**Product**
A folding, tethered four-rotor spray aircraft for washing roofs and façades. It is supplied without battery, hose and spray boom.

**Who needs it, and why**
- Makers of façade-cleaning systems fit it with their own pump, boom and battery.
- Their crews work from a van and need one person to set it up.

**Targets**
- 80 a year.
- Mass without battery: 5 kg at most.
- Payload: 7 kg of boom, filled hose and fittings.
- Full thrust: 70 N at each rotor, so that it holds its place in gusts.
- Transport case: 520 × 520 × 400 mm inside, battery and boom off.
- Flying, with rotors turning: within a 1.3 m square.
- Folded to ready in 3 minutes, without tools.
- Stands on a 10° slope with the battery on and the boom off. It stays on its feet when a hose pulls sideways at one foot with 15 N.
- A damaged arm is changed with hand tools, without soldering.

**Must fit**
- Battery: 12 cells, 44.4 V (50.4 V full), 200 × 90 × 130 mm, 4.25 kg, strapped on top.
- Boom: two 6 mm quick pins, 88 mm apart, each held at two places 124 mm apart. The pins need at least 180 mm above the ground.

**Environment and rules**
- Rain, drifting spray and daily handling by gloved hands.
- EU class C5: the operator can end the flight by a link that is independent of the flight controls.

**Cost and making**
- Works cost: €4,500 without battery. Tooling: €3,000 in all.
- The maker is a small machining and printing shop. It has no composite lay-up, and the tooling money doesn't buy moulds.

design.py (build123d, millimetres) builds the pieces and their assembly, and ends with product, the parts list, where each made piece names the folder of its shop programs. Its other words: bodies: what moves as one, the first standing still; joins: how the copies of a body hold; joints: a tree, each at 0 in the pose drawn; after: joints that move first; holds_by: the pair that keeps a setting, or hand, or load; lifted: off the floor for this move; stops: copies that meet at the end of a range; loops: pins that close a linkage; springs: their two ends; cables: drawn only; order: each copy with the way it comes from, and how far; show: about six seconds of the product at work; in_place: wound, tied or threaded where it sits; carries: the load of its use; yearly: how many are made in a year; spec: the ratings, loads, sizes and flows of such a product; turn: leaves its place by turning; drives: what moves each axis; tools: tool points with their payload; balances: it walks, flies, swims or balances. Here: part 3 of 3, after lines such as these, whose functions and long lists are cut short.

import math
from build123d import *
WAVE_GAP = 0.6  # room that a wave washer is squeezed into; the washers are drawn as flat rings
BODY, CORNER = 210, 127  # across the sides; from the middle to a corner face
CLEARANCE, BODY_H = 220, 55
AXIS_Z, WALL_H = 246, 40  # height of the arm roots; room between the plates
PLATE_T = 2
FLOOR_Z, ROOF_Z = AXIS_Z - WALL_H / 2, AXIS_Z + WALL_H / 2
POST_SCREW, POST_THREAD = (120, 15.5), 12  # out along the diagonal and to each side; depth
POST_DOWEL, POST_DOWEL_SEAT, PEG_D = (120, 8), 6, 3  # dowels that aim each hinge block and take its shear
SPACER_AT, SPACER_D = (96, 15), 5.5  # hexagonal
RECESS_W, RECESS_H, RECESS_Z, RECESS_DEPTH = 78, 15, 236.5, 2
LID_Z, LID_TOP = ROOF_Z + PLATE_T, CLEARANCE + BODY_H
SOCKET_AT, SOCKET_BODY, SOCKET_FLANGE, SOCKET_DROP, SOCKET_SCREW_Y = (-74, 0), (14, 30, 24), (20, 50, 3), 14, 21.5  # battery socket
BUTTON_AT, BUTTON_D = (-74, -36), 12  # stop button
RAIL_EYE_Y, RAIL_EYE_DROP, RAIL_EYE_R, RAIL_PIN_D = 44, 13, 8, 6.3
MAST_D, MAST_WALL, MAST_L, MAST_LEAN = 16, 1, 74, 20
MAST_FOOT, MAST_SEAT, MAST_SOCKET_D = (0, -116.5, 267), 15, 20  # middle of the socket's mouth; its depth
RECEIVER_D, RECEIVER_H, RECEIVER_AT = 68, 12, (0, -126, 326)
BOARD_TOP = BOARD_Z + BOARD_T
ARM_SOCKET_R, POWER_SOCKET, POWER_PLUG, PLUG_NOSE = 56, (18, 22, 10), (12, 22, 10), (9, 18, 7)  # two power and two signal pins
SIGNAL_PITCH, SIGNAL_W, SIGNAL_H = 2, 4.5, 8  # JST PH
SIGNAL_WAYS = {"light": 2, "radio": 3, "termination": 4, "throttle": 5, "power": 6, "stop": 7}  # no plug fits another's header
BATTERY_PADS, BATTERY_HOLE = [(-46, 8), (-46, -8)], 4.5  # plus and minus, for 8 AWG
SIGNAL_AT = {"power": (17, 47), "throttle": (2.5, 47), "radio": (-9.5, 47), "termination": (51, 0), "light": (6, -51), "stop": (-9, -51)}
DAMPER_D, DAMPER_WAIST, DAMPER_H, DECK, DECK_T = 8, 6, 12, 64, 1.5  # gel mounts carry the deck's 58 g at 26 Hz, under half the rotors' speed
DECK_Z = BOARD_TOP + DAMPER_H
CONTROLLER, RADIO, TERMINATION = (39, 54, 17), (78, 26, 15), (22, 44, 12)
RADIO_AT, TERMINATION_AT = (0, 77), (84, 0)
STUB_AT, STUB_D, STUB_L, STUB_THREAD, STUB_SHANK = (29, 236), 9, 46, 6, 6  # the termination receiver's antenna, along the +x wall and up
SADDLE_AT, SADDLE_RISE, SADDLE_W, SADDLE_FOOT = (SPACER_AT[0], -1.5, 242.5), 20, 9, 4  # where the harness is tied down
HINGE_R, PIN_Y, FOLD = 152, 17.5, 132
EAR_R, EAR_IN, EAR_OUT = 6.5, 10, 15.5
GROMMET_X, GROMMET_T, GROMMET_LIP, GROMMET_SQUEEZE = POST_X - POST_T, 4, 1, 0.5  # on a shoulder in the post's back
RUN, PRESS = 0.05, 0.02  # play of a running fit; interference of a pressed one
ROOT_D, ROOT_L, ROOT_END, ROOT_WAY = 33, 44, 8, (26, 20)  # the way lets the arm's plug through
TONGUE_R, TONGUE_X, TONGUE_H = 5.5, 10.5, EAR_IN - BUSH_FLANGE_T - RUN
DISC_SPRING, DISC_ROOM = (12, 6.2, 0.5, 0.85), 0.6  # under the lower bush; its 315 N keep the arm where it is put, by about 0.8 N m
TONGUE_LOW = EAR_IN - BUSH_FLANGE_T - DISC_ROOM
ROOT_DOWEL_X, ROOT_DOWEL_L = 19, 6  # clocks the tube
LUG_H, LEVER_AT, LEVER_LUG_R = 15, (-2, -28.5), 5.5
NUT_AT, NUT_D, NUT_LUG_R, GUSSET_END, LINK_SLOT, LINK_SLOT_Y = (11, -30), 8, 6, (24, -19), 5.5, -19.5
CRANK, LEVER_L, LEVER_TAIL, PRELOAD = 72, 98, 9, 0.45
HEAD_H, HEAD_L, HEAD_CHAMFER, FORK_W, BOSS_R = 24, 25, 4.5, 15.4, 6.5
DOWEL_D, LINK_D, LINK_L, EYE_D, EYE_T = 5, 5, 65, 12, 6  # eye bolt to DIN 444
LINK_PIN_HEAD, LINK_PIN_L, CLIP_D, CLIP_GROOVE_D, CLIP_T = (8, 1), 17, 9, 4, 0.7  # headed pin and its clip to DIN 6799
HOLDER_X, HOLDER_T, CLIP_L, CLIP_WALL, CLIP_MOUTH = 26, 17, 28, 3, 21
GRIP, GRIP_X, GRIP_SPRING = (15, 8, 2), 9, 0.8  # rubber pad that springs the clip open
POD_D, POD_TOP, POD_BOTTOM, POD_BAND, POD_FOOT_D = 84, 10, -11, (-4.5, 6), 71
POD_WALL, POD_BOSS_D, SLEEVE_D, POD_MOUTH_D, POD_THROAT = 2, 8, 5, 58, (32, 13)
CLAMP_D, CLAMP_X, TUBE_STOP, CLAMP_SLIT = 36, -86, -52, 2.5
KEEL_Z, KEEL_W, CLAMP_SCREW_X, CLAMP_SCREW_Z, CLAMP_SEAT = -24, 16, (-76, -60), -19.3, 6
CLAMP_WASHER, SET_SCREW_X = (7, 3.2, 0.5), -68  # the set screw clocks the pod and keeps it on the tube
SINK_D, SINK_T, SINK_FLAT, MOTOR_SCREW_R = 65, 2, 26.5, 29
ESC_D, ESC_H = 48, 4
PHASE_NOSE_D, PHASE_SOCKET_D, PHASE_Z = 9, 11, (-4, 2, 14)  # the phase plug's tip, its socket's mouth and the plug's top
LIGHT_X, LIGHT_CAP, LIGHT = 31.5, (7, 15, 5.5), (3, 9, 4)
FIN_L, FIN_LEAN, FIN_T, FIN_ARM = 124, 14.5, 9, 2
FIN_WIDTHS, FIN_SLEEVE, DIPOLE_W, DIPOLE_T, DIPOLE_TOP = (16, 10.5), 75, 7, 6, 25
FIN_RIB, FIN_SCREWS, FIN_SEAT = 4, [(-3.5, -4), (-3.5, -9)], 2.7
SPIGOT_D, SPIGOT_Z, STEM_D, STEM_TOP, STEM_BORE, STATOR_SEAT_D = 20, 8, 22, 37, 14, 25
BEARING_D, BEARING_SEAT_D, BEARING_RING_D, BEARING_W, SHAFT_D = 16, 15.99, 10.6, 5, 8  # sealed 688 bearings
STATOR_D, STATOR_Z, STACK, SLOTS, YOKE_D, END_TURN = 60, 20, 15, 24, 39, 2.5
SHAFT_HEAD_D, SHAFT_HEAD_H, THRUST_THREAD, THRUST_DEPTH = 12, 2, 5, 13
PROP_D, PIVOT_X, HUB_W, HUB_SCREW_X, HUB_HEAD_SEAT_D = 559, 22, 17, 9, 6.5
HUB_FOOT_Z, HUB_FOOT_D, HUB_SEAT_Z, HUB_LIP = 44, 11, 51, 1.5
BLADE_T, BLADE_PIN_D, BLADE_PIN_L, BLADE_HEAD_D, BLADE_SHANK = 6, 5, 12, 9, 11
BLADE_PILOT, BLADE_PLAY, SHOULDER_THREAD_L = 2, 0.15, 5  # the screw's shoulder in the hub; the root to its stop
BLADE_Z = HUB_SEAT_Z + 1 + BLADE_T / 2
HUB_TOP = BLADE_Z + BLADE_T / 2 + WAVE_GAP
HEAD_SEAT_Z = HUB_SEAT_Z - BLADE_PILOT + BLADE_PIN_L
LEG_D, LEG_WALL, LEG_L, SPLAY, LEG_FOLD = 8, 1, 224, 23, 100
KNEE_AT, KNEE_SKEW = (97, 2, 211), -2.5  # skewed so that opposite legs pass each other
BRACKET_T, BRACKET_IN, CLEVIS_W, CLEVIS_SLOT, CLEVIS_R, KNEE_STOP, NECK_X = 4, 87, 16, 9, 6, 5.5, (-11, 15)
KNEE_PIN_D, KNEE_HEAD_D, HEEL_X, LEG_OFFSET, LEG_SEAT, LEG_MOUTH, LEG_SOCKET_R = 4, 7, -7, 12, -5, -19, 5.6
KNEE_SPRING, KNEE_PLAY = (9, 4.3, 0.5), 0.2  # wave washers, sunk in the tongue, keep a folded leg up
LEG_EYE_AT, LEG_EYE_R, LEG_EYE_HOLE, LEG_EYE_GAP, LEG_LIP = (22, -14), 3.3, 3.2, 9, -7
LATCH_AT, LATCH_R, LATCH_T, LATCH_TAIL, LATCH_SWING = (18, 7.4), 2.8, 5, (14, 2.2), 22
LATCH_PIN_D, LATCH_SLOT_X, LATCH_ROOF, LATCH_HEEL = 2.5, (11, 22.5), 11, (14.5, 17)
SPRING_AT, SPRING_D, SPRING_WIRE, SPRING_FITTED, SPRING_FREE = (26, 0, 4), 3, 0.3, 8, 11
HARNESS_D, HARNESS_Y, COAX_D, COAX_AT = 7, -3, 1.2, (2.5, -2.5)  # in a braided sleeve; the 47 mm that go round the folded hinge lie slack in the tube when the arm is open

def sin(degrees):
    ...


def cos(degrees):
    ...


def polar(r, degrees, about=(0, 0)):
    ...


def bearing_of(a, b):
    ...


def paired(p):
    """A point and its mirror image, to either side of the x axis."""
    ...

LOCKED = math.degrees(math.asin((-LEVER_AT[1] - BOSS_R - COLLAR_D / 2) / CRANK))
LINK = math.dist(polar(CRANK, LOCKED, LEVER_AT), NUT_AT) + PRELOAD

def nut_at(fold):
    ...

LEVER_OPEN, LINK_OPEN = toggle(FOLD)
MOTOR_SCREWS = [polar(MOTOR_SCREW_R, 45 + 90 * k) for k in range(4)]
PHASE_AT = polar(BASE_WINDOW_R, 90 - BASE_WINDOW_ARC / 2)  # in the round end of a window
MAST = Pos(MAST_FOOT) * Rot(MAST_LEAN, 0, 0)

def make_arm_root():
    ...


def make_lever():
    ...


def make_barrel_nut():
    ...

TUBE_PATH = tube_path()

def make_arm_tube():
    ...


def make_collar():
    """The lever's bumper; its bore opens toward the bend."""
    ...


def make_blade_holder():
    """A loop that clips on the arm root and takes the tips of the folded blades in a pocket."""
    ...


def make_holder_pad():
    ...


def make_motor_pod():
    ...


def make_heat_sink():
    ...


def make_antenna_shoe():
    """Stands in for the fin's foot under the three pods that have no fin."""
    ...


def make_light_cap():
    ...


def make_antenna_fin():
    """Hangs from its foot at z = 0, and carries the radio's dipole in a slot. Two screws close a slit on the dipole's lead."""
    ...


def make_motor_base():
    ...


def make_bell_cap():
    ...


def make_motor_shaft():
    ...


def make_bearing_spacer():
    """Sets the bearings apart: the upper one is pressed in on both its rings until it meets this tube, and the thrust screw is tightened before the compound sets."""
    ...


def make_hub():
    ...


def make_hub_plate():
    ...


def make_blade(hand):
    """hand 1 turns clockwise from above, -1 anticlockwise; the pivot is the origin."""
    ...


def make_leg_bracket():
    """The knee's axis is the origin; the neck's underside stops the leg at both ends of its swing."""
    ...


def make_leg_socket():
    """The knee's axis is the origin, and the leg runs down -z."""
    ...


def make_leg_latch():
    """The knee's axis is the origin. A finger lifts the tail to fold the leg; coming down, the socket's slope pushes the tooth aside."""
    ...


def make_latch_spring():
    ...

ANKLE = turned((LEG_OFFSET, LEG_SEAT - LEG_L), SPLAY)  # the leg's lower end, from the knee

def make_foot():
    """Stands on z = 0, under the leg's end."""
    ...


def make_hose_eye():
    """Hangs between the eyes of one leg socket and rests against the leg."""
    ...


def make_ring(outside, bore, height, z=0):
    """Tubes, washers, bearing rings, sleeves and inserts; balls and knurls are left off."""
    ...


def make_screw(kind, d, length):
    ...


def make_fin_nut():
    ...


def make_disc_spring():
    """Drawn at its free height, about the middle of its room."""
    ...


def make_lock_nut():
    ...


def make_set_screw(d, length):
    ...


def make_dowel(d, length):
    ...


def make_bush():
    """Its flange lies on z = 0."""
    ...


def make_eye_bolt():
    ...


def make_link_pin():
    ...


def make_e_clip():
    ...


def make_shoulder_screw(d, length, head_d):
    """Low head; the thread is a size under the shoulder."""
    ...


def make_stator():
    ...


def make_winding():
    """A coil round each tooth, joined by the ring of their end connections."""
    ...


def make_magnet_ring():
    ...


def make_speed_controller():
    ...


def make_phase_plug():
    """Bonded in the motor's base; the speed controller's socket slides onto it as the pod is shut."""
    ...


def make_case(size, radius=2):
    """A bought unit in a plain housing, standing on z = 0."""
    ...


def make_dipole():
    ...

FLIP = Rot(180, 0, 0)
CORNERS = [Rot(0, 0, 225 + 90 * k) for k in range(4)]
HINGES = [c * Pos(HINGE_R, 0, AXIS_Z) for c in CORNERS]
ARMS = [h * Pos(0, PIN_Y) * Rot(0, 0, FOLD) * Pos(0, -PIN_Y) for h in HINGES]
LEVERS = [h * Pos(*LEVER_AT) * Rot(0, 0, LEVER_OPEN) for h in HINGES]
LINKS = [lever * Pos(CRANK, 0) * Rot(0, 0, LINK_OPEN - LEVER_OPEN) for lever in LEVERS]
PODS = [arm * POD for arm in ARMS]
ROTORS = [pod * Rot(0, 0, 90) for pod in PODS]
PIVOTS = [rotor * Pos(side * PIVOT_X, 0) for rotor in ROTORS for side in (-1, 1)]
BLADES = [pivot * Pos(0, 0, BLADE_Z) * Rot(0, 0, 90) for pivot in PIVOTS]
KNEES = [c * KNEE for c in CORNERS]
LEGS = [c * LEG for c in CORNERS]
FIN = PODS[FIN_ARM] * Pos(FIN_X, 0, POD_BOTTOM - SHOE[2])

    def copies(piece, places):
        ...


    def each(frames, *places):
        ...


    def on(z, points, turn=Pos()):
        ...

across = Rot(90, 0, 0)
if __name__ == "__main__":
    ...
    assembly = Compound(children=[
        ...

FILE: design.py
        *copies(make_dowel(DOWEL_D, HEAD_H), each(LEVERS, Pos(0, 0, -HEAD_H / 2))),  # Lever pin
        *copies(make_lever(), LEVERS),  # Lever
        *copies(make_link_pin(), each(LEVERS, Pos(CRANK, 0, LUG_H / 2))),  # Link pin
        *copies(make_e_clip(), each(LEVERS, Pos(CRANK, 0, -LUG_H / 2 - 0.12 - CLIP_T))),  # Link clip
        *copies(make_eye_bolt(), LINKS),  # Link
        *copies(make_barrel_nut(), each(LINKS, Pos(LINK, 0))),  # Barrel nut
        *copies(make_arm_root(), ARMS),  # Arm root
        *copies(make_bush(), each(ARMS, Pos(0, PIN_Y, TONGUE_H), Pos(0, PIN_Y, -TONGUE_LOW) * FLIP)),  # Hinge bush
        *copies(make_disc_spring(), each(ARMS, Pos(0, PIN_Y, DISC_ROOM / 2 - EAR_IN))),  # Hinge spring
        *copies(make_arm_tube(), ARMS),  # Arm tube
        *copies(make_dowel(PEG_D, ROOT_DOWEL_L), each(ARMS, Pos(ROOT_DOWEL_X, LINK_SLOT_Y) * Rot(-90, 0, 0))),  # Root dowel
        *copies(make_collar(), ARMS),  # Collar
        *copies(make_blade_holder(), each(ARMS, Pos(HOLDER_X, 0))),  # Blade holder
        *copies(make_holder_pad(), each(ARMS, Pos(HOLDER_X + GRIP_X, 0, ROOT_D / 2 - GRIP_SPRING))),  # Holder pad
        *copies(make_motor_pod(), PODS),  # Motor pod
        *copies(make_ring(SLEEVE_D, 3.2, POD_TOP - POD_BOTTOM - SINK_T), each(PODS, *on(POD_BOTTOM + SINK_T, MOTOR_SCREWS))),  # Motor sleeve
        *copies(make_screw("cap", 3, 16), each(PODS, *[Pos(x, CLAMP_SEAT, CLAMP_SCREW_Z) * Rot(-90, 0, 0) for x in CLAMP_SCREW_X])),  # Clamp screw
        *copies(make_lock_nut(), each(PODS, *[Pos(x, -CLAMP_SEAT, CLAMP_SCREW_Z) * across * Rot(0, 0, 30) for x in CLAMP_SCREW_X])),  # Clamp nut
        *copies(make_ring(*CLAMP_WASHER), each(PODS, *[Pos(x, CLAMP_SEAT, CLAMP_SCREW_Z) * across for x in CLAMP_SCREW_X])),  # Clamp washer
        *copies(make_ring(4, 3, -3), each(PODS, Pos(SET_SCREW_X, 0, CLAMP_D / 2 + RUN))),  # Pod insert
        *copies(make_set_screw(3, 5), each(PODS, Pos(SET_SCREW_X, 0, CLAMP_D / 2 + RUN))),  # Set screw
        *copies(make_heat_sink(), each(PODS, Pos(0, 0, POD_BOTTOM))),  # Heat sink
        *copies(make_speed_controller(), each(PODS, Pos(0, 0, POD_BOTTOM + SINK_T))),  # Speed controller
        *copies(make_antenna_shoe(), each(PODS[:FIN_ARM] + PODS[FIN_ARM + 1:], Pos(0, 0, POD_BOTTOM))),  # Antenna shoe
        *copies(make_light_cap(), each(PODS, Pos(LIGHT_X, 0, POD_BOTTOM))),  # Light cap
        *copies(make_case(LIGHT, 0.6), each(PODS, Pos(LIGHT_X, 0, POD_BOTTOM - 0.5) * FLIP)),  # Motor light
        FIN * make_antenna_fin(),  # Antenna fin-1
        FIN * make_dipole(),  # Dipole-1
        *copies(make_screw("cap", 2, 8), [FIN * Pos(x, FIN_SEAT, z) * Rot(-90, 0, 0) for x, z in FIN_SCREWS]),  # Fin screw
        *copies(make_fin_nut(), [FIN * Pos(x, -FIN_SEAT, z) * across * Rot(0, 0, 30) for x, z in FIN_SCREWS]),  # Fin nut
        *copies(make_motor_base(), PODS),  # Motor base
        *copies(make_screw("button", 3, 25), each(PODS, *on(POD_BOTTOM, MOTOR_SCREWS, FLIP))),  # Motor screw
        *copies(make_stator(), PODS),  # Stator
        *copies(make_winding(), PODS),  # Winding
        *copies(make_phase_plug(), PODS),  # Phase plug
        *copies(make_ring(BEARING_D, BEARING_RING_D, BEARING_W), each(PODS, Pos(0, 0, SPIGOT_Z), Pos(0, 0, STEM_TOP - BEARING_W))),  # Bearing outer ring
        *copies(make_ring(BEARING_RING_D, SHAFT_D, BEARING_W), each(PODS, Pos(0, 0, SPIGOT_Z), Pos(0, 0, STEM_TOP - BEARING_W))),  # Bearing inner ring
        *copies(make_bearing_spacer(), ROTORS),  # Bearing spacer
        *copies(make_motor_shaft(), ROTORS),  # Motor shaft
        *copies(make_ring(10, 5.3, 1), each(ROTORS, Pos(0, 0, SPIGOT_Z - 1))),  # Thrust washer
        *copies(make_screw("button", THRUST_THREAD, 8), each(ROTORS, Pos(0, 0, SPIGOT_Z - 1) * FLIP)),  # Thrust screw
        *copies(make_bell_cap(), ROTORS),  # Bell cap
        *copies(make_magnet_ring(), ROTORS),  # Magnet ring
        *copies(make_hub(), ROTORS),  # Hub
        *copies(make_hub_plate(), ROTORS),  # Hub plate
        *copies(make_screw("button", 3, 20), each(ROTORS, *on(HEAD_SEAT_Z, [(-HUB_SCREW_X, 0), (HUB_SCREW_X, 0)]))),  # Hub screw
        *copies(make_shoulder_screw(BLADE_PIN_D, BLADE_PIN_L, BLADE_HEAD_D), each(PIVOTS, Pos(0, 0, HEAD_SEAT_Z))),  # Blade screw
        *copies(make_ring(10, 5.3, 1), each(PIVOTS, Pos(0, 0, HUB_SEAT_Z))),  # Blade washer
        *copies(make_ring(10, 5.3, WAVE_GAP + 0.2), each(PIVOTS, Pos(0, 0, BLADE_Z + BLADE_T / 2 - 0.1))),  # Blade spring
        *copies(make_blade(1), BLADES[0:2] + BLADES[4:6]),  # Clockwise blade
        *copies(make_blade(-1), BLADES[2:4] + BLADES[6:8]),  # Anticlockwise blade
        *copies(make_leg_bracket(), KNEES),  # Leg bracket
        *copies(make_screw("sunk", 4, 14), each(CORNERS, *on(CLEARANCE, paired(POST_SCREW), FLIP))),  # Outer bracket screw
        *copies(make_screw("sunk", 3, 12), each(CORNERS, *on(CLEARANCE, paired(SPACER_AT), FLIP))),  # Inner bracket screw
        *copies(make_shoulder_screw(KNEE_PIN_D, CLEVIS_W, KNEE_HEAD_D), each(KNEES, Pos(0, -CLEVIS_W / 2) * across)),  # Knee screw
        *copies(make_lock_nut(), each(KNEES, Pos(0, CLEVIS_W / 2) * Rot(-90, 0, 0))),  # Knee nut
        *copies(make_ring(*KNEE_SPRING), each(KNEES, Pos(0, WAVE_GAP - CLEVIS_SLOT / 2) * across, Pos(0, CLEVIS_SLOT / 2 - WAVE_GAP) * Rot(-90, 0, 0))),  # Knee spring
        *copies(make_leg_latch(), KNEES),  # Leg latch
        *copies(make_dowel(LATCH_PIN_D, CLEVIS_W), each(KNEES, Pos(LATCH_AT[0], CLEVIS_W / 2, LATCH_AT[1]) * across)),  # Latch pin
        *copies(make_latch_spring(), each(KNEES, Pos(SPRING_AT))),  # Latch spring
        *copies(make_leg_socket(), LEGS),  # Leg socket
        *copies(make_ring(LEG_D, LEG_D - 2 * LEG_WALL, LEG_L), each(LEGS, Pos(LEG_OFFSET, 0, LEG_SEAT - LEG_L))),  # Leg
        *copies(make_foot(), each(KNEES, Pos(ANKLE[0], 0, -KNEE_AT[2]))),  # Foot
        LEGS[1] * make_hose_eye(),  # Hose eye-1
        LEGS[1] * Pos(LEG_EYE_AT[0], -CLEVIS_W / 2, LEG_EYE_AT[1]) * across * make_screw("button", 3, 20),  # Eye screw-1
        LEGS[1] * Pos(LEG_EYE_AT[0], CLEVIS_W / 2, LEG_EYE_AT[1]) * Rot(-90, 0, 0) * make_lock_nut(),  # Eye nut-1
    ])


# ---------------------------------------------------------------- the product

def at(frame, *p):
    return list((frame * Pos(*p)).position)


def way(frame, *d):
    return list((frame * Pos(Vector(*d).normalized())).position - frame.position)


def one(name, k):
    return f"{name}-{k + 1}"


def some(name, k, count):
    """The copies of a piece that belong to corner k."""
    return [one(name, k * count + i) for i in range(count)]


def blade(i):
    return one("Anticlockwise blade" if i // 2 % 2 else "Clockwise blade", i // 4 * 2 + i % 2)


def made(name, material, finish, **more):
    return {name: {"folder": name.lower().replace(" ", "_"), "material": material, "finish": finish, **more}}

def bought(name, what, finish=None, **more):
    return {name: {"bought": what, **({"finish": finish} if finish else {}), **more}}


def thread(male, d, pitch, a, b):
    return {"male": male, "d": d, "pitch": pitch, "from": a, "to": b}


def put(names, frame=None, direction=(0, 0, 1), travel=30):
    names = [names] if isinstance(names, str) else names
    return {"put": names, "from": way(frame, *direction), "travel": travel} if frame is not None else {"put": names}


def cable(d, finish, *stops):
    """Each stop: a body, a frame, a point and a direction in that frame."""
    return {"d": d, "finish": finish, "through": [[body, at(frame, *p), way(frame, *v)] for body, frame, p, v in stops]}


WORLD, UP, DOWN, OUT, IN = Pos(), (0, 0, 1), (0, 0, -1), (1, 0, 0), (-1, 0, 0)
FOUR = range(4)
ALU, STRONG_ALU, SHEET, STEEL, NYLON, EPDM = "aluminium 6061-T6", "aluminium 7075-T6", "aluminium 6061-T6", "stainless steel 303", "PA12", "rubber EPDM"
ANODISED, MATT, BLUE, CARBON, BRIGHT, RUBBER = "#1d1d1f anodised", "#242426 plastic", "#6b9bf0 plastic", "#2e2f2e plastic", "stainless steel", "black rubber"
WALL_NAMES = ["Rear wall-1", "Antenna wall-1", "Side wall-1", "Side wall-2"]
SIGNAL_PLUGS = {name: f"{name.title()} plug" for name in SIGNAL_AT}
WINDING = "wound stator 60 x 15, 24 slots, 210 rpm/V, 44.4 V 50 A, varnished"


def shoe(k):
    return "Antenna fin-1" if k == FIN_ARM else one("Antenna shoe", k - (k > FIN_ARM))


def wall_steps(k):
    fittings = {0: [put("Rear light-1", WORLD, (0, -1, 0))], 1: [put("Stub antenna-1", WORLD, OUT), put("Antenna nut-1", WORLD, IN)]}
    return {"group": f"wall {k + 1}", "steps": [put(WALL_NAMES[k]), put(some("Wall insert", k, 2), WORLD), {"put": [one("Wall seal", k)], "in_place": "wound"}, *fittings.get(k, [])]}


def corner_steps(k):
    return [
        {"group": f"block {k + 1}", "steps": [put(one("Hinge block", k)), put(some("Lower dowel", k, 2), WORLD, DOWN)]},
        put(f"@block {k + 1}", WORLD), put(one("Harness saddle", k), WORLD, UP, 50), put(some("Spacer", k, 2), WORLD, UP, 50), put(one("Leg bracket", k), WORLD, DOWN),
        put(some("Outer bracket screw", k, 2) + some("Inner bracket screw", k, 2), WORLD, DOWN),
    ]


def motor_steps(k):
    pod = PODS[k]
    outer, inner = some("Bearing outer ring", k, 2), some("Bearing inner ring", k, 2)
    dipole = [put("Dipole-1", FIN, (sin(FIN_LEAN), 0, -cos(FIN_LEAN)), 60), put(some("Fin nut", 0, 2), FIN, (0, -1, 0)), put(some("Fin screw", 0, 2), FIN, (0, 1, 0))] if k == FIN_ARM else []
    return [
        {"group": f"bell {k + 1}", "steps": [put(one("Bell cap", k)), put(one("Magnet ring", k), pod, DOWN), put(one("Motor shaft", k), pod, UP, 50)]},
        {"group": f"motor {k + 1}", "steps": [
            put(one("Motor base", k)), put(one("Phase plug", k), pod), put([one("Stator", k), one("Winding", k)], pod), put([outer[0], inner[0]], pod, DOWN), put(one("Bearing spacer", k), pod),
            put([outer[1], inner[1]], pod), put(f"@bell {k + 1}", pod, UP, 45), put(one("Thrust washer", k), pod, DOWN), put(one("Thrust screw", k), pod, DOWN)]},
        {"group": f"sink {k + 1}", "steps": [put(one("Heat sink", k)), put(one("Speed controller", k), pod), put(shoe(k), pod, DOWN), *dipole]},
        {"group": f"pod {k + 1}", "steps": [
            put(one("Motor pod", k)), put(one("Pod insert", k), pod), put(some("Motor sleeve", k, 4), pod), put(one("Light cap", k), pod, DOWN), put(one("Motor light", k), pod, DOWN), put(f"@motor {k + 1}", pod),
            put(f"@sink {k + 1}", pod, DOWN), put(some("Motor screw", k, 4), pod, DOWN),
            put(some("Clamp nut", k, 2), pod, (0, -1, 0)), put(some("Clamp washer", k, 2), pod, (0, 1, 0)), put(some("Clamp screw", k, 2), pod, (0, 1, 0))]},
    ]


def arm_steps(k):
    """The arm is finished on the bench, with its harness through the tube. Plug and harness then lead the way through the block.
    A short drift keeps the disc spring on the tongue, until the hinge pin drives it out."""
    arm, hinge, bushes = ARMS[k], HINGES[k], some("Hinge bush", k, 2)
    return [
        *motor_steps(k),
        {"group": f"tube {k + 1}", "steps": [put(one("Arm tube", k)), put(one("Collar", k), arm, IN, 80), put(f"@pod {k + 1}", PODS[k], OUT, 60), put(one("Set screw", k), PODS[k])]},
        {"group": f"clip {k + 1}", "steps": [put(one("Blade holder", k)), put(one("Holder pad", k), arm, DOWN, 10)]},
        {"group": f"arm {k + 1}", "steps": [put(one("Arm root", k)), put(bushes[0], arm), put(bushes[1], arm, DOWN), put(one("Hinge spring", k), arm, DOWN), put(f"@clip {k + 1}", arm, OUT),
                                            put(f"@tube {k + 1}", arm, OUT, 60), put(one("Root dowel", k), arm, (0, -1, 0))]},
        put(f"@arm {k + 1}", hinge, (1, 1, 0), 60), put(one("Hinge pin", k), hinge, UP, 35), put(one("Hinge screw", k), hinge, DOWN),
        {"put": [one("Arm plug", k)], "path": [[10 * v for v in way(hinge, *OUT)], [0, 0, 50]]}, {"put": [one("Grommet", k)], "path": [[6 * v for v in way(hinge, *IN)], [0, 0, 50]]},
        {"put": [one("Cable tie", k)], "in_place": "tied"},
        put(one("Barrel nut", k), hinge), put(one("Link", k), LINKS[k], IN), put(one("Lever", k), LEVERS[k], (0, -1, 0)), put(one("Lever pin", k), hinge, DOWN, 40),
        put(one("Link pin", k), hinge, UP, 20), put(one("Link clip", k), LEVERS[k], IN, 10),
    ]


def leg_steps(k):
    leg, knee, springs = LEGS[k], KNEES[k], some("Knee spring", k, 2)
    return [
        {"group": f"leg {k + 1}", "steps": [put(one("Leg socket", k)), put(one("Leg", k), leg, DOWN), put(one("Foot", k), leg, DOWN), put(springs[0], leg, (0, -1, 0)), put(springs[1], leg, (0, 1, 0))]},
        put(f"@leg {k + 1}", knee, DOWN), put(one("Knee screw", k), knee, (0, -1, 0), 22), put(one("Knee nut", k), knee, (0, 1, 0), 10),
        put(one("Latch spring", k), knee, DOWN, 12), put(one("Leg latch", k), knee, (2, 0, -1), 20), put(one("Latch pin", k), knee, (0, -1, 0), 20),
    ]


def past_holders(step, corners=FOUR):
    """The step, with the blade holders slid back."""
    return {**step, "aside": {one(name, k): [RELEASE * v for v in way(ARMS[k], *IN)] for name in ("Blade holder", "Holder pad") for k in corners}}


def propeller_steps(k):
    pod = PODS[k]
    return [put(one("Hub", k), pod), put(some("Blade washer", k, 2), pod), *(past_holders(put(blade(2 * k + i), pod), [k]) for i in ((0, 1) if k % 2 else (1, 0))),
            put(some("Blade spring", k, 2), pod), put(one("Hub plate", k), pod), put(some("Hub screw", k, 2) + some("Blade screw", k, 2), pod)]


def through_arm(k, y, z):
    """From the body through the hinge and along the tube, y and z off its middle."""
    arm, hinge = f"arm {k + 1}", HINGES[k]
    along = [(arm, ARMS[k], tuple(TUBE_PATH @ s + Vector(0, y, z)), tuple(TUBE_PATH % s)) for s in (0.24, 0.39, 0.58, 0.73)]
    return [("frame", hinge, (GROMMET_X, y, z), OUT), ("frame", hinge, (0, y, z), OUT), (arm, ARMS[k], (0, y, z), OUT), *along]


def arm_cables(k):
    arm, pod, top = f"arm {k + 1}", PODS[k], POD_BOTTOM + SINK_T + ESC_H
    plug = (ARM_SOCKET_R + POWER_SOCKET[0] / 2 + POWER_PLUG[0], 0, BOARD_TOP + POWER_SOCKET[2] / 2)
    return [
        cable(HARNESS_D, "#1f8fd0 plastic", ("frame", CORNERS[k], plug, OUT), ("frame", CORNERS[k], SADDLE_AT, (cos(SADDLE_RISE), 0, sin(SADDLE_RISE))), *through_arm(k, HARNESS_Y, 0),
              (arm, pod, (TUBE_STOP, 0, 0), OUT), (arm, pod, (-12, 0, top + 4.5), OUT)),
        *(cable(3, "black rubber", *((arm, pod, (*polar(2.5, angle, PHASE_AT), z), UP) for z in (PHASE_Z[2], STATOR_Z - END_TURN))) for angle in (0, 120, 240)),
        cable(1.2, "red rubber", (arm, pod, (18.5, 0, top + 2.5), OUT), (arm, pod, (24, -5, top + 2.5), (1, -3, 0)), (arm, pod, (30, -13, top + 3.5), OUT), (arm, pod, (34, -8, top + 5), (-1, 3, 0)),
              (arm, pod, (LIGHT_X, 0, top - 1), DOWN), (arm, pod, (LIGHT_X, 0, POD_BOTTOM - 0.5), DOWN)),
    ]


def lead(d, finish, *stops):
    return cable(d, finish, *(("frame", WORLD, *stop) for stop in stops))


def signal(name, *stops):
    return lead(2, "white plastic", ((*SIGNAL_AT[name], BOARD_TOP + SIGNAL_H), UP), *stops)


def body_cables():
    fore, aft, pod, arm = (0, 1, 0), (0, -1, 0), PODS[FIN_ARM], f"arm {FIN_ARM + 1}"
    port_y, port_z, radio_top = CONTROLLER[1] / 2, DECK_Z + DECK_T + 6, FLOOR_Z + RADIO[2]
    return [
        *(lead(5.5, colour, ((SOCKET_AT[0] + SOCKET_BODY[0] / 2, y, LID_Z - 8), OUT), ((x, y, BOARD_TOP + 5), DOWN), ((x, y, BOARD_TOP), DOWN)) for (x, y), colour in zip(BATTERY_PADS, ("red rubber", "black rubber"))),
        *(signal(name, ((SIGNAL_AT[name][0], port_y, port_z), aft)) for name in ("power", "throttle")),
        signal("radio", ((SIGNAL_AT["radio"][0], 62, radio_top + 11), fore), ((SIGNAL_AT["radio"][0], RADIO_AT[1] - 4, radio_top), DOWN)),
        *(lead(2, "white plastic", ((SIGNAL_AT["termination"][0], y, BOARD_TOP + SIGNAL_H), UP), ((65, y, AXIS_Z + 5), OUT), ((TERMINATION_AT[0] - 4, y, FLOOR_Z + TERMINATION[2]), DOWN))
          for y in (-SIGNAL_PITCH, SIGNAL_PITCH)),  # a pair for its supply, and one for its contact
        signal("light", ((5, -62, AXIS_Z + 4), aft), ((0, -95, RECESS_Z), aft), ((0, RECESS_DEPTH - BODY / 2, RECESS_Z), aft)),
        signal("stop", ((-20, -48, AXIS_Z + 4), (-4, 1, 0)), ((-63, -38, AXIS_Z + 3), (-4, 1, 0)), ((*BUTTON_AT, LID_TOP - 16), UP)),
        lead(2, "white plastic", ((9, RADIO_AT[1], radio_top), UP), ((9, 58, port_z + 6), aft), ((9, port_y, port_z + 6), aft)),
        lead(COAX_D, "black rubber", ((TERMINATION_AT[0], TERMINATION[1] / 2, FLOOR_Z + 8), fore), ((BODY / 2 - STUB_SHANK, *STUB_AT), OUT)),
        cable(3, "black rubber", ("frame", MAST, (0, 0, (RECEIVER_AT[2] - MAST_FOOT[2]) / cos(MAST_LEAN)), DOWN), ("frame", MAST, (0, -2, -3), DOWN), ("frame", WORLD, (0, -101, AXIS_Z + 5), fore), ("frame", WORLD, (0, -port_y, port_z), fore)),
        cable(COAX_D, "black rubber", ("frame", WORLD, (RADIO[0] / 2, RADIO_AT[1] - 6, FLOOR_Z + 11), OUT), ("frame", CORNERS[FIN_ARM], (SADDLE_AT[0], 6, AXIS_Z - 2), (6, -1, 0)), *through_arm(FIN_ARM, *COAX_AT),
              (arm, pod, (TUBE_STOP - 5, 0, -6), (3, 0, -1)), (arm, pod, (TUBE_STOP + 4, 0, -17), (1, 0, -4)), (arm, pod, (-38, 0, -26), OUT), (arm, pod, (-17, 0, -26), OUT), (arm, FIN, (-4, 0, -12.5), (3, 0, -1)),
              (arm, FIN, (DIPOLE_TOP * sin(FIN_LEAN), 0, -DIPOLE_TOP * cos(FIN_LEAN)), (sin(FIN_LEAN), 0, -cos(FIN_LEAN)))),
    ]


SPREAD = lambda k: {f"blade {2 * k + 1}": 90, f"blade {2 * k + 2}": 90}
STRAIN = math.degrees(PRELOAD / (PIN_Y - NUT_AT[1]))
PEAK_STRAIN = STRAIN * (LINK - CRANK + math.dist(LEVER_AT, NUT_AT)) / PRELOAD
LATCHED = bearing_of(polar(CRANK, LOCKED - STRAIN, LEVER_AT), nut_at(-STRAIN)) % 360 - LOCKED + STRAIN - (LINK_OPEN - LEVER_OPEN)  # the link's turn on the lever, from folded to locked
UNFOLDED = {f"link {k + 1}": LATCHED for k in FOUR}
RELEASE, PARKED = HOLDER_X - TONGUE_X, 180  # the holder slides back to the tongue and lets go of the blades


def all_four(moves):
    return {name: value for k in FOUR for name, value in moves(k).items()}


product = {
    "name": "Tethered spray quadcopter",
    "yearly": 80,
    "pieces": {
        **made("Bottom plate", SHEET, ANODISED), **made("Top plate", SHEET, ANODISED), **made("Battery plate", SHEET, ANODISED), **made("Controller deck", SHEET, ANODISED), **made("Heat sink", SHEET, ANODISED),
        **made("Rear wall", NYLON, MATT), **made("Side wall", NYLON, MATT), **made("Antenna wall", NYLON, MATT), **made("Lid", NYLON, MATT), **made("Receiver mount", NYLON, MATT), **made("Motor pod", NYLON, MATT),
        **made("Blade holder", NYLON, "black plastic"), **made("Antenna shoe", NYLON, "black plastic"), **made("Antenna fin", NYLON, MATT), **made("Harness saddle", NYLON, MATT),
        **made("Collar", NYLON, BLUE), **made("Foot", NYLON, BLUE), **made("Light cap", NYLON, BLUE),
        **made("Gasket", "foam", RUBBER), **made("Socket gasket", "foam", RUBBER),  # closed cells, squeezed by a third
        **made("Battery pad", EPDM, RUBBER), **made("Holder pad", EPDM, RUBBER), **made("Grommet", EPDM, RUBBER),
        **made("Power board", "FR4", "green plastic"), **made("Hose eye", ALU, ANODISED), **made("Bearing spacer", ALU, "aluminium"),
        **made("Hinge block", STRONG_ALU, ANODISED), **made("Arm root", STRONG_ALU, ANODISED), **made("Lever", STRONG_ALU, ANODISED), **made("Hub", STRONG_ALU, ANODISED), **made("Hub plate", STRONG_ALU, ANODISED),
        **made("Leg bracket", ALU, ANODISED), **made("Leg socket", ALU, ANODISED), **made("Boom rail", ALU, ANODISED), **made("Motor base", ALU, ANODISED), **made("Bell cap", ALU, ANODISED),
        **made("Leg latch", STRONG_ALU, ANODISED), **made("Latch spring", "stainless steel 304", BRIGHT),
        **made("Arm tube", ALU, "#2e2f2e paint"), **made("Hinge pin", STEEL, BRIGHT), **made("Barrel nut", STEEL, BRIGHT), **made("Motor shaft", STEEL, BRIGHT),
        # Standard screws, nuts, pins and washers are stainless; each machine screw without a lock nut has thread-locker
        **bought("Wall insert", "INSERT M3x4"), **bought("Wall screw", "TAPPING 2.9x9.5"), **bought("Hinge screw", "ISO7380 M4x5", BRIGHT), **bought("Standoff", "STANDOFF M3x8"),
        **bought("Spacer screw", "ISO7380 M3x8"), **bought("Post screw", "ISO7380 M4x10"), **bought("Lid screw", "ISO7380 M3x14"), **bought("Battery plate screw", "ISO7380 M3x18"),
        **bought("Socket screw", "ISO7380 M3x8"), **bought("Socket nut", "CLINCH M3"), **bought("Rail screw", "ISO7380 M3x10"), **bought("Deck screw", "ISO7380 M3x6"),
        **bought("Clamp screw", "ISO4762 M3x16"), **bought("Clamp nut", "ISO10511 M3"), **bought("Motor screw", "ISO7380 M3x25"), **bought("Hub screw", "ISO7380 M3x20"),
        **bought("Thrust screw", "ISO7380 M5x8"), **bought("Thrust washer", "ISO7089 M5"), **bought("Blade washer", "NYLON M5", "black plastic"), **bought("Blade spring", "light wave washer 5.3 x 10 x 0.15, free height 1.4, 40 N a mm", BRIGHT, material="stainless spring steel 301", grams=0.1, flexible=True),
        **bought("Outer bracket screw", "ISO10642 M4x14"), **bought("Inner bracket screw", "ISO10642 M3x12"), **bought("Eye screw", "ISO7380 M3x20"), **bought("Eye nut", "ISO10511 M3"),
        **bought("Lever pin", "ISO2338 5x24"), **bought("Link clip", "DIN6799 4"), **bought("Knee nut", "ISO10511 M3"), **bought("Knee spring", "DIN137 M4"),
        **bought("Upper dowel", "ISO2338 3x8"), **bought("Lower dowel", "ISO2338 3x12"), **bought("Root dowel", "ISO2338 3x6"), **bought("Latch pin", "ISO2338 2.5x16"),
        **bought("Hinge spring", "disc spring 12 x 6.2 x 0.5, free height 0.85, 315 N at 0.6", BRIGHT, material="stainless spring steel 301", grams=0.3, flexible=True),
        **bought("Clamp washer", "ISO7089 M3"), **bought("Pod insert", "INSERT M3x3"), **bought("Set screw", "ISO4026 M3x5", "blackened steel"), **bought("Fin screw", "ISO4762 M2x8", "blackened steel"), **bought("Fin nut", "ISO4032 M2", "blackened steel"),
        **bought("Wall seal", "self-adhesive closed-cell EPDM foam tape 2.5 x 1.5", RUBBER, material="foam", grams=0.3), **bought("Cable tie", "cable tie 2.5 x 100", "black plastic", material="PA6", grams=0.2),
        **bought("Bearing outer ring", "BEARING 688"), **bought("Bearing inner ring", "BEARING 688"),
        **bought("Spacer", "hexagonal aluminium spacer M3 x 40, tapped through", ANODISED, material=ALU, grams=2, threads=[thread(False, 3, 0.5, [0, 0, 0], [0, 0, WALL_H])]),
        **bought("Damper", "silicone gel mount 8 x 12, 0.4 N a mm, M3 male and female", "light blue rubber", grams=2, threads=[thread(True, 3, 0.5, [0, 0, 0], [0, 0, -6]), thread(False, 3, 0.5, [0, 0, DAMPER_H], [0, 0, DAMPER_H - 5.5])]),
        **bought("Link", "stainless eye bolt DIN 444 M5 x 65", BRIGHT, material="stainless steel 304", grams=13, threads=[thread(True, LINK_D, 0.8, [LINK_L, 0, 0], [20, 0, 0])]),
        **bought("Link pin", "stainless headed pin 5 x 17, grooved for a clip", BRIGHT, material="stainless steel 304", grams=3),
        **bought("Blade screw", "stainless low-head shoulder screw 5 x 12, M4", BRIGHT, material="stainless steel 304", grams=3.2, threads=[thread(True, 4, 0.7, [0, 0, -BLADE_PIN_L], [0, 0, -BLADE_PIN_L - SHOULDER_THREAD_L])]),
        **bought("Knee screw", "stainless low-head shoulder screw 4 x 16, M3", "blackened steel", material="stainless steel 304", grams=2.4, threads=[thread(True, 3, 0.5, [0, 0, -CLEVIS_W], [0, 0, -CLEVIS_W - SHOULDER_THREAD_L])]),
        **bought("Motor sleeve", "aluminium spacer 5 x 3.2 x 19", "aluminium", material=ALU, grams=0.6),
        **bought("Hinge bush", "flanged polymer plain bearing 6 x 7 x 6", "dark grey plastic", material="PA6-GF30", grams=0.1),
        **bought("Leg", "carbon fibre tube 8 x 6 x 224", CARBON, grams=8), **bought("Mast", "carbon fibre tube 16 x 14 x 74", CARBON, grams=5),
        **bought("Clockwise blade", "carbon-polymer folding propeller blade 22 x 8, clockwise", "#333335 plastic", material="PA6-GF30", grams=23),
        **bought("Anticlockwise blade", "carbon-polymer folding propeller blade 22 x 8, anticlockwise", "#333335 plastic", material="PA6-GF30", grams=23),
        **bought("Stator", WINDING, "dark grey steel", material="electrical steel M270-35A", grams=125), **bought("Winding", WINDING, "copper", material="copper", grams=60),
        **bought("Magnet ring", "outrunner rotor ring 67 x 19.5 with 28 magnets", "#19191a paint", grams=74),
        **bought("Speed controller", "potted sensorless motor controller 12S 50.4 V 60 A, settable speed limit, opto-isolated throttle, with light output", "dark green plastic", grams=38),
        **bought("Motor light", "LED navigation light 5 V 0.5 W", "white plastic", grams=0.5), **bought("Rear light", "LED light bar 12 V 2 W, sealed", "#3a1c1c plastic", grams=3),
        **bought("Flight controller", "flight controller 5 V 3 W, two inertial units and barometer", "#d9772b plastic", grams=42),
        **bought("Radio", "2.4 GHz radio link 12 V 4 W", "dark grey plastic", grams=55), **bought("Dipole", "2.4 GHz blade dipole antenna", MATT, grams=5),
        **bought("Termination receiver", "868 MHz flight termination receiver 5 V 0.3 W, relay contact, antenna socket", "red plastic", grams=15),
        **bought("Stub antenna", "868 MHz sealed stub antenna for a 6 mm hole", MATT, grams=6, threads=[thread(True, STUB_THREAD, 0.75, [0, 0, 0], [0, 0, -STUB_SHANK])]),
        **bought("Antenna nut", "ring nut M6 x 0.75", BRIGHT, grams=0.5, threads=[thread(False, STUB_THREAD, 0.75, [0, 0, 0], [0, 0, -2])]),
        **bought("Satellite receiver", "satellite receiver and compass 5 V 1 W, 68 mm", MATT, grams=60),
        **bought("Battery socket", "keyed anti-spark panel socket 60 V 150 A", "black plastic", grams=28),
        **bought("Stop button", "latching stop button 12 mm, IP67, 24 V 1 A", "#8a1c18 plastic", grams=7, threads=[thread(True, BUTTON_D, 0.75, [0, 0, 0], [0, 0, -10])]),
        **bought("Button nut", "ring nut M12 x 0.75", BRIGHT, grams=1, threads=[thread(False, BUTTON_D, 0.75, [0, 0, 0], [0, 0, -2])]),
        **bought("Arm socket", "board socket 2 + 2 pins, 60 V 60 A", "yellow plastic", grams=4), **bought("Arm plug", "keyed latching cable plug 2 + 2 pins, 60 V 60 A", "yellow plastic", grams=4),
        **bought("Phase plug", "keyed motor plug 3 pins, 60 V 60 A", "yellow plastic", grams=3),
        **{piece: {"bought": f"JST PH header with its keyed plug, {SIGNAL_WAYS[name]} ways, 2 A", "finish": "white plastic", "grams": 0.4} for name, piece in SIGNAL_PLUGS.items()},
        **bought("Battery strap", "aramid battery strap 20 x 650", "black fabric", material="fabric", grams=12),
    },
    "bodies": {
        "frame": ["Bottom plate-1"],
        **{f"arm {k + 1}": [*(one(n, k) for n in ("Arm root", "Arm tube", "Collar", "Motor pod", "Heat sink", "Speed controller", "Light cap", "Motor light", "Motor base", "Stator", "Winding")),
                            *(one(n, k) for n in ("Hinge spring", "Root dowel", "Pod insert", "Set screw", "Phase plug")),
                            *(c for n in ("Hinge bush", "Clamp screw", "Clamp washer", "Clamp nut", "Bearing outer ring") for c in some(n, k, 2)), *some("Motor sleeve", k, 4), *some("Motor screw", k, 4),
                            shoe(k), *(["Dipole-1", *some("Fin screw", 0, 2), *some("Fin nut", 0, 2)] if k == FIN_ARM else [])] for k in FOUR},
        **{f"lever {k + 1}": [one("Lever", k), one("Link pin", k), one("Link clip", k)] for k in FOUR},
        **{f"link {k + 1}": [one("Link", k), one("Barrel nut", k)] for k in FOUR},
        **{f"holder {k + 1}": [one("Blade holder", k), one("Holder pad", k)] for k in FOUR},
        **{f"rotor {k + 1}": [*(one(n, k) for n in ("Motor shaft", "Bearing spacer", "Thrust washer", "Thrust screw", "Bell cap", "Magnet ring", "Hub", "Hub plate")),
                              *(c for n in ("Bearing inner ring", "Hub screw", "Blade screw", "Blade washer", "Blade spring") for c in some(n, k, 2))] for k in FOUR},
        **{f"blade {i + 1}": [blade(i)] for i in range(8)},
        **{f"leg {k + 1}": [one("Leg socket", k), one("Leg", k), one("Foot", k), *some("Knee spring", k, 2), *(["Hose eye-1", "Eye screw-1", "Eye nut-1"] if k == 1 else [])] for k in FOUR},
        **{f"latch {k + 1}": [one("Leg latch", k)] for k in FOUR},
    },
    "joins": [
        *([one("Wall insert", i), WALL_NAMES[i // 2], "press"] for i in range(8)),  # inserts are knurled and melted in
        *([one("Wall seal", k), WALL_NAMES[k], "glue"] for k in FOUR),
        *([one("Harness saddle", k), "Bottom plate-1", "glue"] for k in FOUR),
        *([one("Standoff", k), "Bottom plate-1", "press"] for k in FOUR),
        *([one("Socket nut", i), "Top plate-1", "press"] for i in range(2)),
        *([one("Battery pad", i), "Battery plate-1", "glue"] for i in range(2)),
        *([one(piece, 0), "Power board-1", "solder"] for piece in SIGNAL_PLUGS.values()),  # only the header is soldered, and its plug pulls out
        *([a, b, "glue"] for a, b in (("Gasket-1", "Lid-1"), ("Rear light-1", "Rear wall-1"), ("Mast-1", "Rear wall-1"), ("Receiver mount-1", "Mast-1"), ("Dipole-1", "Antenna fin-1"))),
        *([a, b, "glue"] for a, b in (("Flight controller-1", "Controller deck-1"), ("Radio-1", "Bottom plate-1"), ("Termination receiver-1", "Bottom plate-1"),
                                      ("Satellite receiver-1", "Receiver mount-1"))),  # on mounting tape, which peels off
        *([shoe(k), one("Heat sink", k), "glue"] for k in FOUR),
        *([one(a, k), one(b, k), how] for k in FOUR for a, b, how in (
            ("Arm tube", "Arm root", "glue"), ("Collar", "Arm tube", "glue"), ("Motor pod", "Arm tube", "clamp"), ("Speed controller", "Heat sink", "glue"), ("Holder pad", "Blade holder", "glue"),
            ("Light cap", "Motor pod", "glue"), ("Motor light", "Light cap", "glue"), ("Stator", "Motor base", "glue"), ("Magnet ring", "Bell cap", "glue"), ("Motor shaft", "Bell cap", "glue"),
            ("Lever pin", "Hinge block", "press"), ("Grommet", "Hinge block", "press"), ("Link clip", "Link pin", "snap"), ("Leg", "Leg socket", "glue"), ("Foot", "Leg", "glue"),
            ("Root dowel", "Arm root", "press"), ("Pod insert", "Motor pod", "press"), ("Phase plug", "Motor base", "glue"), ("Latch pin", "Leg bracket", "press"),
            ("Arm plug", "Arm socket", "snap"), ("Cable tie", "Harness saddle", "tie"))),
        *([one("Arm socket", k), "Power board-1", "solder"] for k in FOUR),
        *([c, one(b, k), "press"] for k in FOUR for a, b in (("Hinge bush", "Arm root"), ("Bearing outer ring", "Motor base"), ("Upper dowel", "Hinge block"), ("Lower dowel", "Hinge block")) for c in some(a, k, 2)),
        # Pins, dowels and bearings' outer rings also have retaining compound
        *([c, one("Motor pod", k), "glue"] for k in FOUR for c in some("Motor sleeve", k, 4)),
    ],
    "joints": [
        *({"name": f"fold {k + 1}", "type": "hinge", "on": "frame", "moves": f"arm {k + 1}", "at": at(HINGES[k], 0, PIN_Y), "axis": UP, "range": [-FOLD - PEAK_STRAIN, 0],
           "holds_by": [one("Hinge spring", k), one("Hinge block", k)]} for k in FOUR),
        *({"name": f"lever {k + 1}", "type": "hinge", "on": "frame", "moves": f"lever {k + 1}", "at": at(LEVERS[k]), "axis": UP} for k in FOUR),  # link and arm limit its swing
        *({"name": f"link {k + 1}", "type": "hinge", "on": f"lever {k + 1}", "moves": f"link {k + 1}", "at": at(LINKS[k]), "axis": UP, "range": [0, LATCHED],
           "after": {f"link {(k - 1) % 4 + 1}": 17}} for k in FOUR),
        *({"name": f"holder {k + 1}", "type": "turn-slide", "on": f"arm {k + 1}", "moves": f"holder {k + 1}", "at": at(ARMS[k], HOLDER_X, 0), "axis": way(ARMS[k], *IN),
           "range": {"slide": [0, RELEASE], "turn": [0, PARKED]}, "after": {**UNFOLDED, **SPREAD(k)}, "holds_by": [one("Holder pad", k), one("Arm root", k)]} for k in FOUR),
        *({"name": f"rotor {k + 1}", "type": "hinge", "on": f"arm {k + 1}", "moves": f"rotor {k + 1}", "at": at(PODS[k], 0, 0, STATOR_Z), "axis": way(PODS[k], *UP),
           "after": {**UNFOLDED, **SPREAD(k), f"holder {k + 1}.turn": PARKED}} for k in FOUR),
        *({"name": f"blade {i + 1}", "type": "hinge", "on": f"rotor {i // 2 + 1}", "moves": f"blade {i + 1}", "at": at(BLADES[i]), "axis": way(BLADES[i], *(DOWN if i % 2 else UP)), "range": [0, 180],
           "after": {**UNFOLDED, f"holder {i // 2 + 1}.slide": RELEASE}, "holds_by": [one("Blade spring", i), blade(i)]} for i in range(8)),
        *({"name": f"leg {k + 1}", "type": "hinge", "on": "frame", "moves": f"leg {k + 1}", "at": at(KNEES[k]), "axis": way(KNEES[k], 0, 1, 0), "range": [0, LEG_FOLD], "lifted": True,
           "after": {f"latch {k + 1}": LATCH_SWING}, "holds_by": [one("Knee spring", 2 * k), one("Leg bracket", k)]} for k in FOUR),
        *({"name": f"latch {k + 1}", "type": "hinge", "on": "frame", "moves": f"latch {k + 1}", "at": at(KNEES[k], LATCH_AT[0], 0, LATCH_AT[1]), "axis": way(KNEES[k], 0, -1, 0), "range": [0, LATCH_SWING]} for k in FOUR),
    ],
    "springs": [{"copy": one("Latch spring", k), "from": ["frame", at(KNEES[k] * Pos(SPRING_AT), 0, 0, SPRING_FITTED)], "to": [f"latch {k + 1}", at(KNEES[k], *SPRING_AT)]} for k in FOUR],
    "loops": [{"between": [f"link {k + 1}", f"arm {k + 1}"], "at": at(LINKS[k], LINK, 0), "axis": UP} for k in FOUR],
    "stops": [
        *({"joint": f"fold {k + 1}", "at": end, "between": [one("Arm root", k), one("Hinge block", k)]} for k in FOUR for end in (-FOLD, 0)),
        *({"joint": f"link {k + 1}", "at": LATCHED, "between": [one("Lever", k), one("Collar", k)]} for k in FOUR),
        *({"joint": f"leg {k + 1}", "at": end, "between": [one("Leg socket", k), one("Leg bracket", k)]} for k in FOUR for end in (0, LEG_FOLD)),
        *({"joint": f"latch {k + 1}", "at": end, "between": [one("Leg latch", k), one("Leg bracket", k)]} for k in FOUR for end in (0, LATCH_SWING)),
        *({"joint": f"blade {i + 1}", "at": end, "between": [blade(i), one("Hub", i // 2)]} for i in range(8) for end in (0, 180)),
    ],
    # 0.045 N m/A: 1.3 N m at 29 A, 2.2 N m at 48 A. Loaded, the aircraft hovers at 5,000 rpm and 0.95 N m; 6,700 rpm give 70 N, at 1.7 N m, 37 A and 32 V of back emf.
    # Each rotor is balanced with its hub and blades
    "drives": [{"joint": f"rotor {k + 1}", "by": [one("Stator", k), one("Magnet ring", k)], "rated": 1.3, "peak": 2.2, "speed": 6700 * 6} for k in FOUR],
    # Boom, hose and tether hang on the rails; they carry the liquid, and are no part of this build
    "tools": [{"on": "Boom rail-1", "at": [0, 0, FLOOR_Z - PLATE_T - RAIL_EYE_DROP], "payload_kg": 7}],
    "balances": True,
    # 44.4 V (50.4 V full), 50 A in hover, 120 A in bursts, 150 A when nearly empty: the 12-cell pack, through the battery socket and two 8 AWG leads to the power board.
    #   The pack has its own management board. The motors' line has no fuse, which would drop the aircraft; each controller limits its current and speed.
    #   Each arm socket gives 30 A (38 A from a nearly empty pack) and a throttle signal through the blue harness (2 x 14 AWG and a pair) to its 60 A speed controller,
    #   which feeds the stator through the phase plug (48 A peak) and the motor light by a pair. The motors have no encoder and no brake.
    #   The cores of a harness or lead are drawn as one cable
    # Three converters on the board, each with its own fuse, stand 100 V; a surge diode clamps the bus at 82 V.
    # 12 V, 0.6 A, from one of them: radio and rear light, each by its own lead.
    # 5 V, 1 A, from either of the other two through diodes: termination receiver and flight controller, which feeds the satellite receiver.
    #   That lead is drawn down the mast before the lid goes on, and the receiver is plugged onto its upper end.
    # The flight controller reads current and voltage by the power lead, sends four throttles by the throttle lead, and hears the radio by a
    #   serial lead; the radio's coaxial lead runs through arm 3 to the dipole, and the termination receiver's to the stub antenna.
    # Stop: the button and the termination receiver's contact lie in series in the gate supply of four transistors, which cut the arms' power.
    "cables": [*(c for k in FOUR for c in arm_cables(k)), *body_cables()],
    "order": [
        put("Bottom plate-1"), put(some("Standoff", 0, 4), WORLD, DOWN), put(some("Boom rail", 0, 2), WORLD, DOWN), put(some("Rail screw", 0, 4), WORLD),
        *(step for k in FOUR for step in corner_steps(k)),
        *(step for k in FOUR for step in (wall_steps(k), put(f"@wall {k + 1}", WORLD, UP, 60), put(some("Wall screw", k, 2), WORLD, DOWN))),
        {"group": "board", "steps": [put("Power board-1"), put(some("Arm socket", 0, 4) + [one(piece, 0) for piece in SIGNAL_PLUGS.values()], WORLD)]},
        put("@board", WORLD, UP, 50), put(some("Damper", 0, 4), WORLD, UP, 50), put("Controller deck-1", WORLD), put(some("Deck screw", 0, 4), WORLD),
        put(["Flight controller-1", "Radio-1", "Termination receiver-1"], WORLD, UP, 50),
        *(step for k in FOUR for step in leg_steps(k)),
        put("Hose eye-1", LEGS[1], (3, 0, -1)), put("Eye screw-1", LEGS[1], (0, -1, 0)), put("Eye nut-1", LEGS[1], (0, 1, 0)),
        *(step for k in FOUR for step in arm_steps(k)),
        {"group": "roof", "steps": [put("Top plate-1"), put(some("Socket nut", 0, 2), WORLD, DOWN)]},
        {**put("@roof", WORLD, UP, 100), "turn": {"at": [0, 0, 0], "axis": UP, "angle": -5}},  # it comes down askew, between the folded arms' holders
        put(some("Upper dowel", 0, 8), WORLD), put(some("Post screw", 0, 8) + some("Spacer screw", 0, 8), WORLD), put("Battery socket-1", WORLD, OUT), put(some("Socket screw", 0, 2), WORLD), put("Socket gasket-1", WORLD),
        put("Mast-1", MAST), put("Receiver mount-1", MAST),
        {"group": "lid", "steps": [put("Lid-1"), put("Gasket-1", WORLD, DOWN), put("Stop button-1", WORLD), put("Button nut-1", WORLD, DOWN)]},
        past_holders(put("@lid", WORLD, UP, 100)), put(some("Lid screw", 0, 4), WORLD), past_holders(put("Battery plate-1", WORLD, UP, 80)), put(some("Battery plate screw", 0, 4), WORLD), put(some("Battery pad", 0, 2), WORLD),
        {"put": some("Battery strap", 0, 2), "in_place": "threaded"}, put("Satellite receiver-1", WORLD),
        *(step for k in FOUR for step in propeller_steps(k)),
    ],
    "show": [
        {"move": all_four(lambda k: {f"latch {k + 1}": LATCH_SWING}), "seconds": 0.15},
        *({"move": {f"leg {k + 1}": LEG_FOLD - 12 * (k % 2)}, "seconds": 0.2} for k in (0, 2, 1, 3)),  # one by one; the second pair lies across the first
        *({"move": {f"leg {k + 1}": 0}, "seconds": 0.15} for k in (3, 1, 2, 0)),
        {"move": all_four(lambda k: {f"latch {k + 1}": 0}), "seconds": 0.15},
        {"move": UNFOLDED, "seconds": 1.3},
        {"move": all_four(lambda k: {f"holder {k + 1}.slide": RELEASE}), "seconds": 0.25},
        {"move": all_four(SPREAD), "seconds": 0.7},
        {"move": all_four(lambda k: {f"holder {k + 1}.slide": 0}), "seconds": 0.25},
        {"move": all_four(lambda k: {f"holder {k + 1}.turn": PARKED}), "seconds": 0.4},
        {"light": True, "seconds": 0.2},
        {"move": all_four(lambda k: {f"rotor {k + 1}": 1440 if k % 2 else -1440}), "seconds": 2, "steady": True},
    ],
    "carries": [{"on": some("Boom rail", 0, 2), "newtons": 69}, {"on": some("Battery pad", 0, 2), "newtons": 42}],
    "spec": {"grams": 4500, "volts": 44.4, "loads": [{"on": "Hub-1", "newtons": 70, "way": way(PODS[0], *UP), "at": at(PODS[0], 0, 0, HUB_TOP)}]},
}
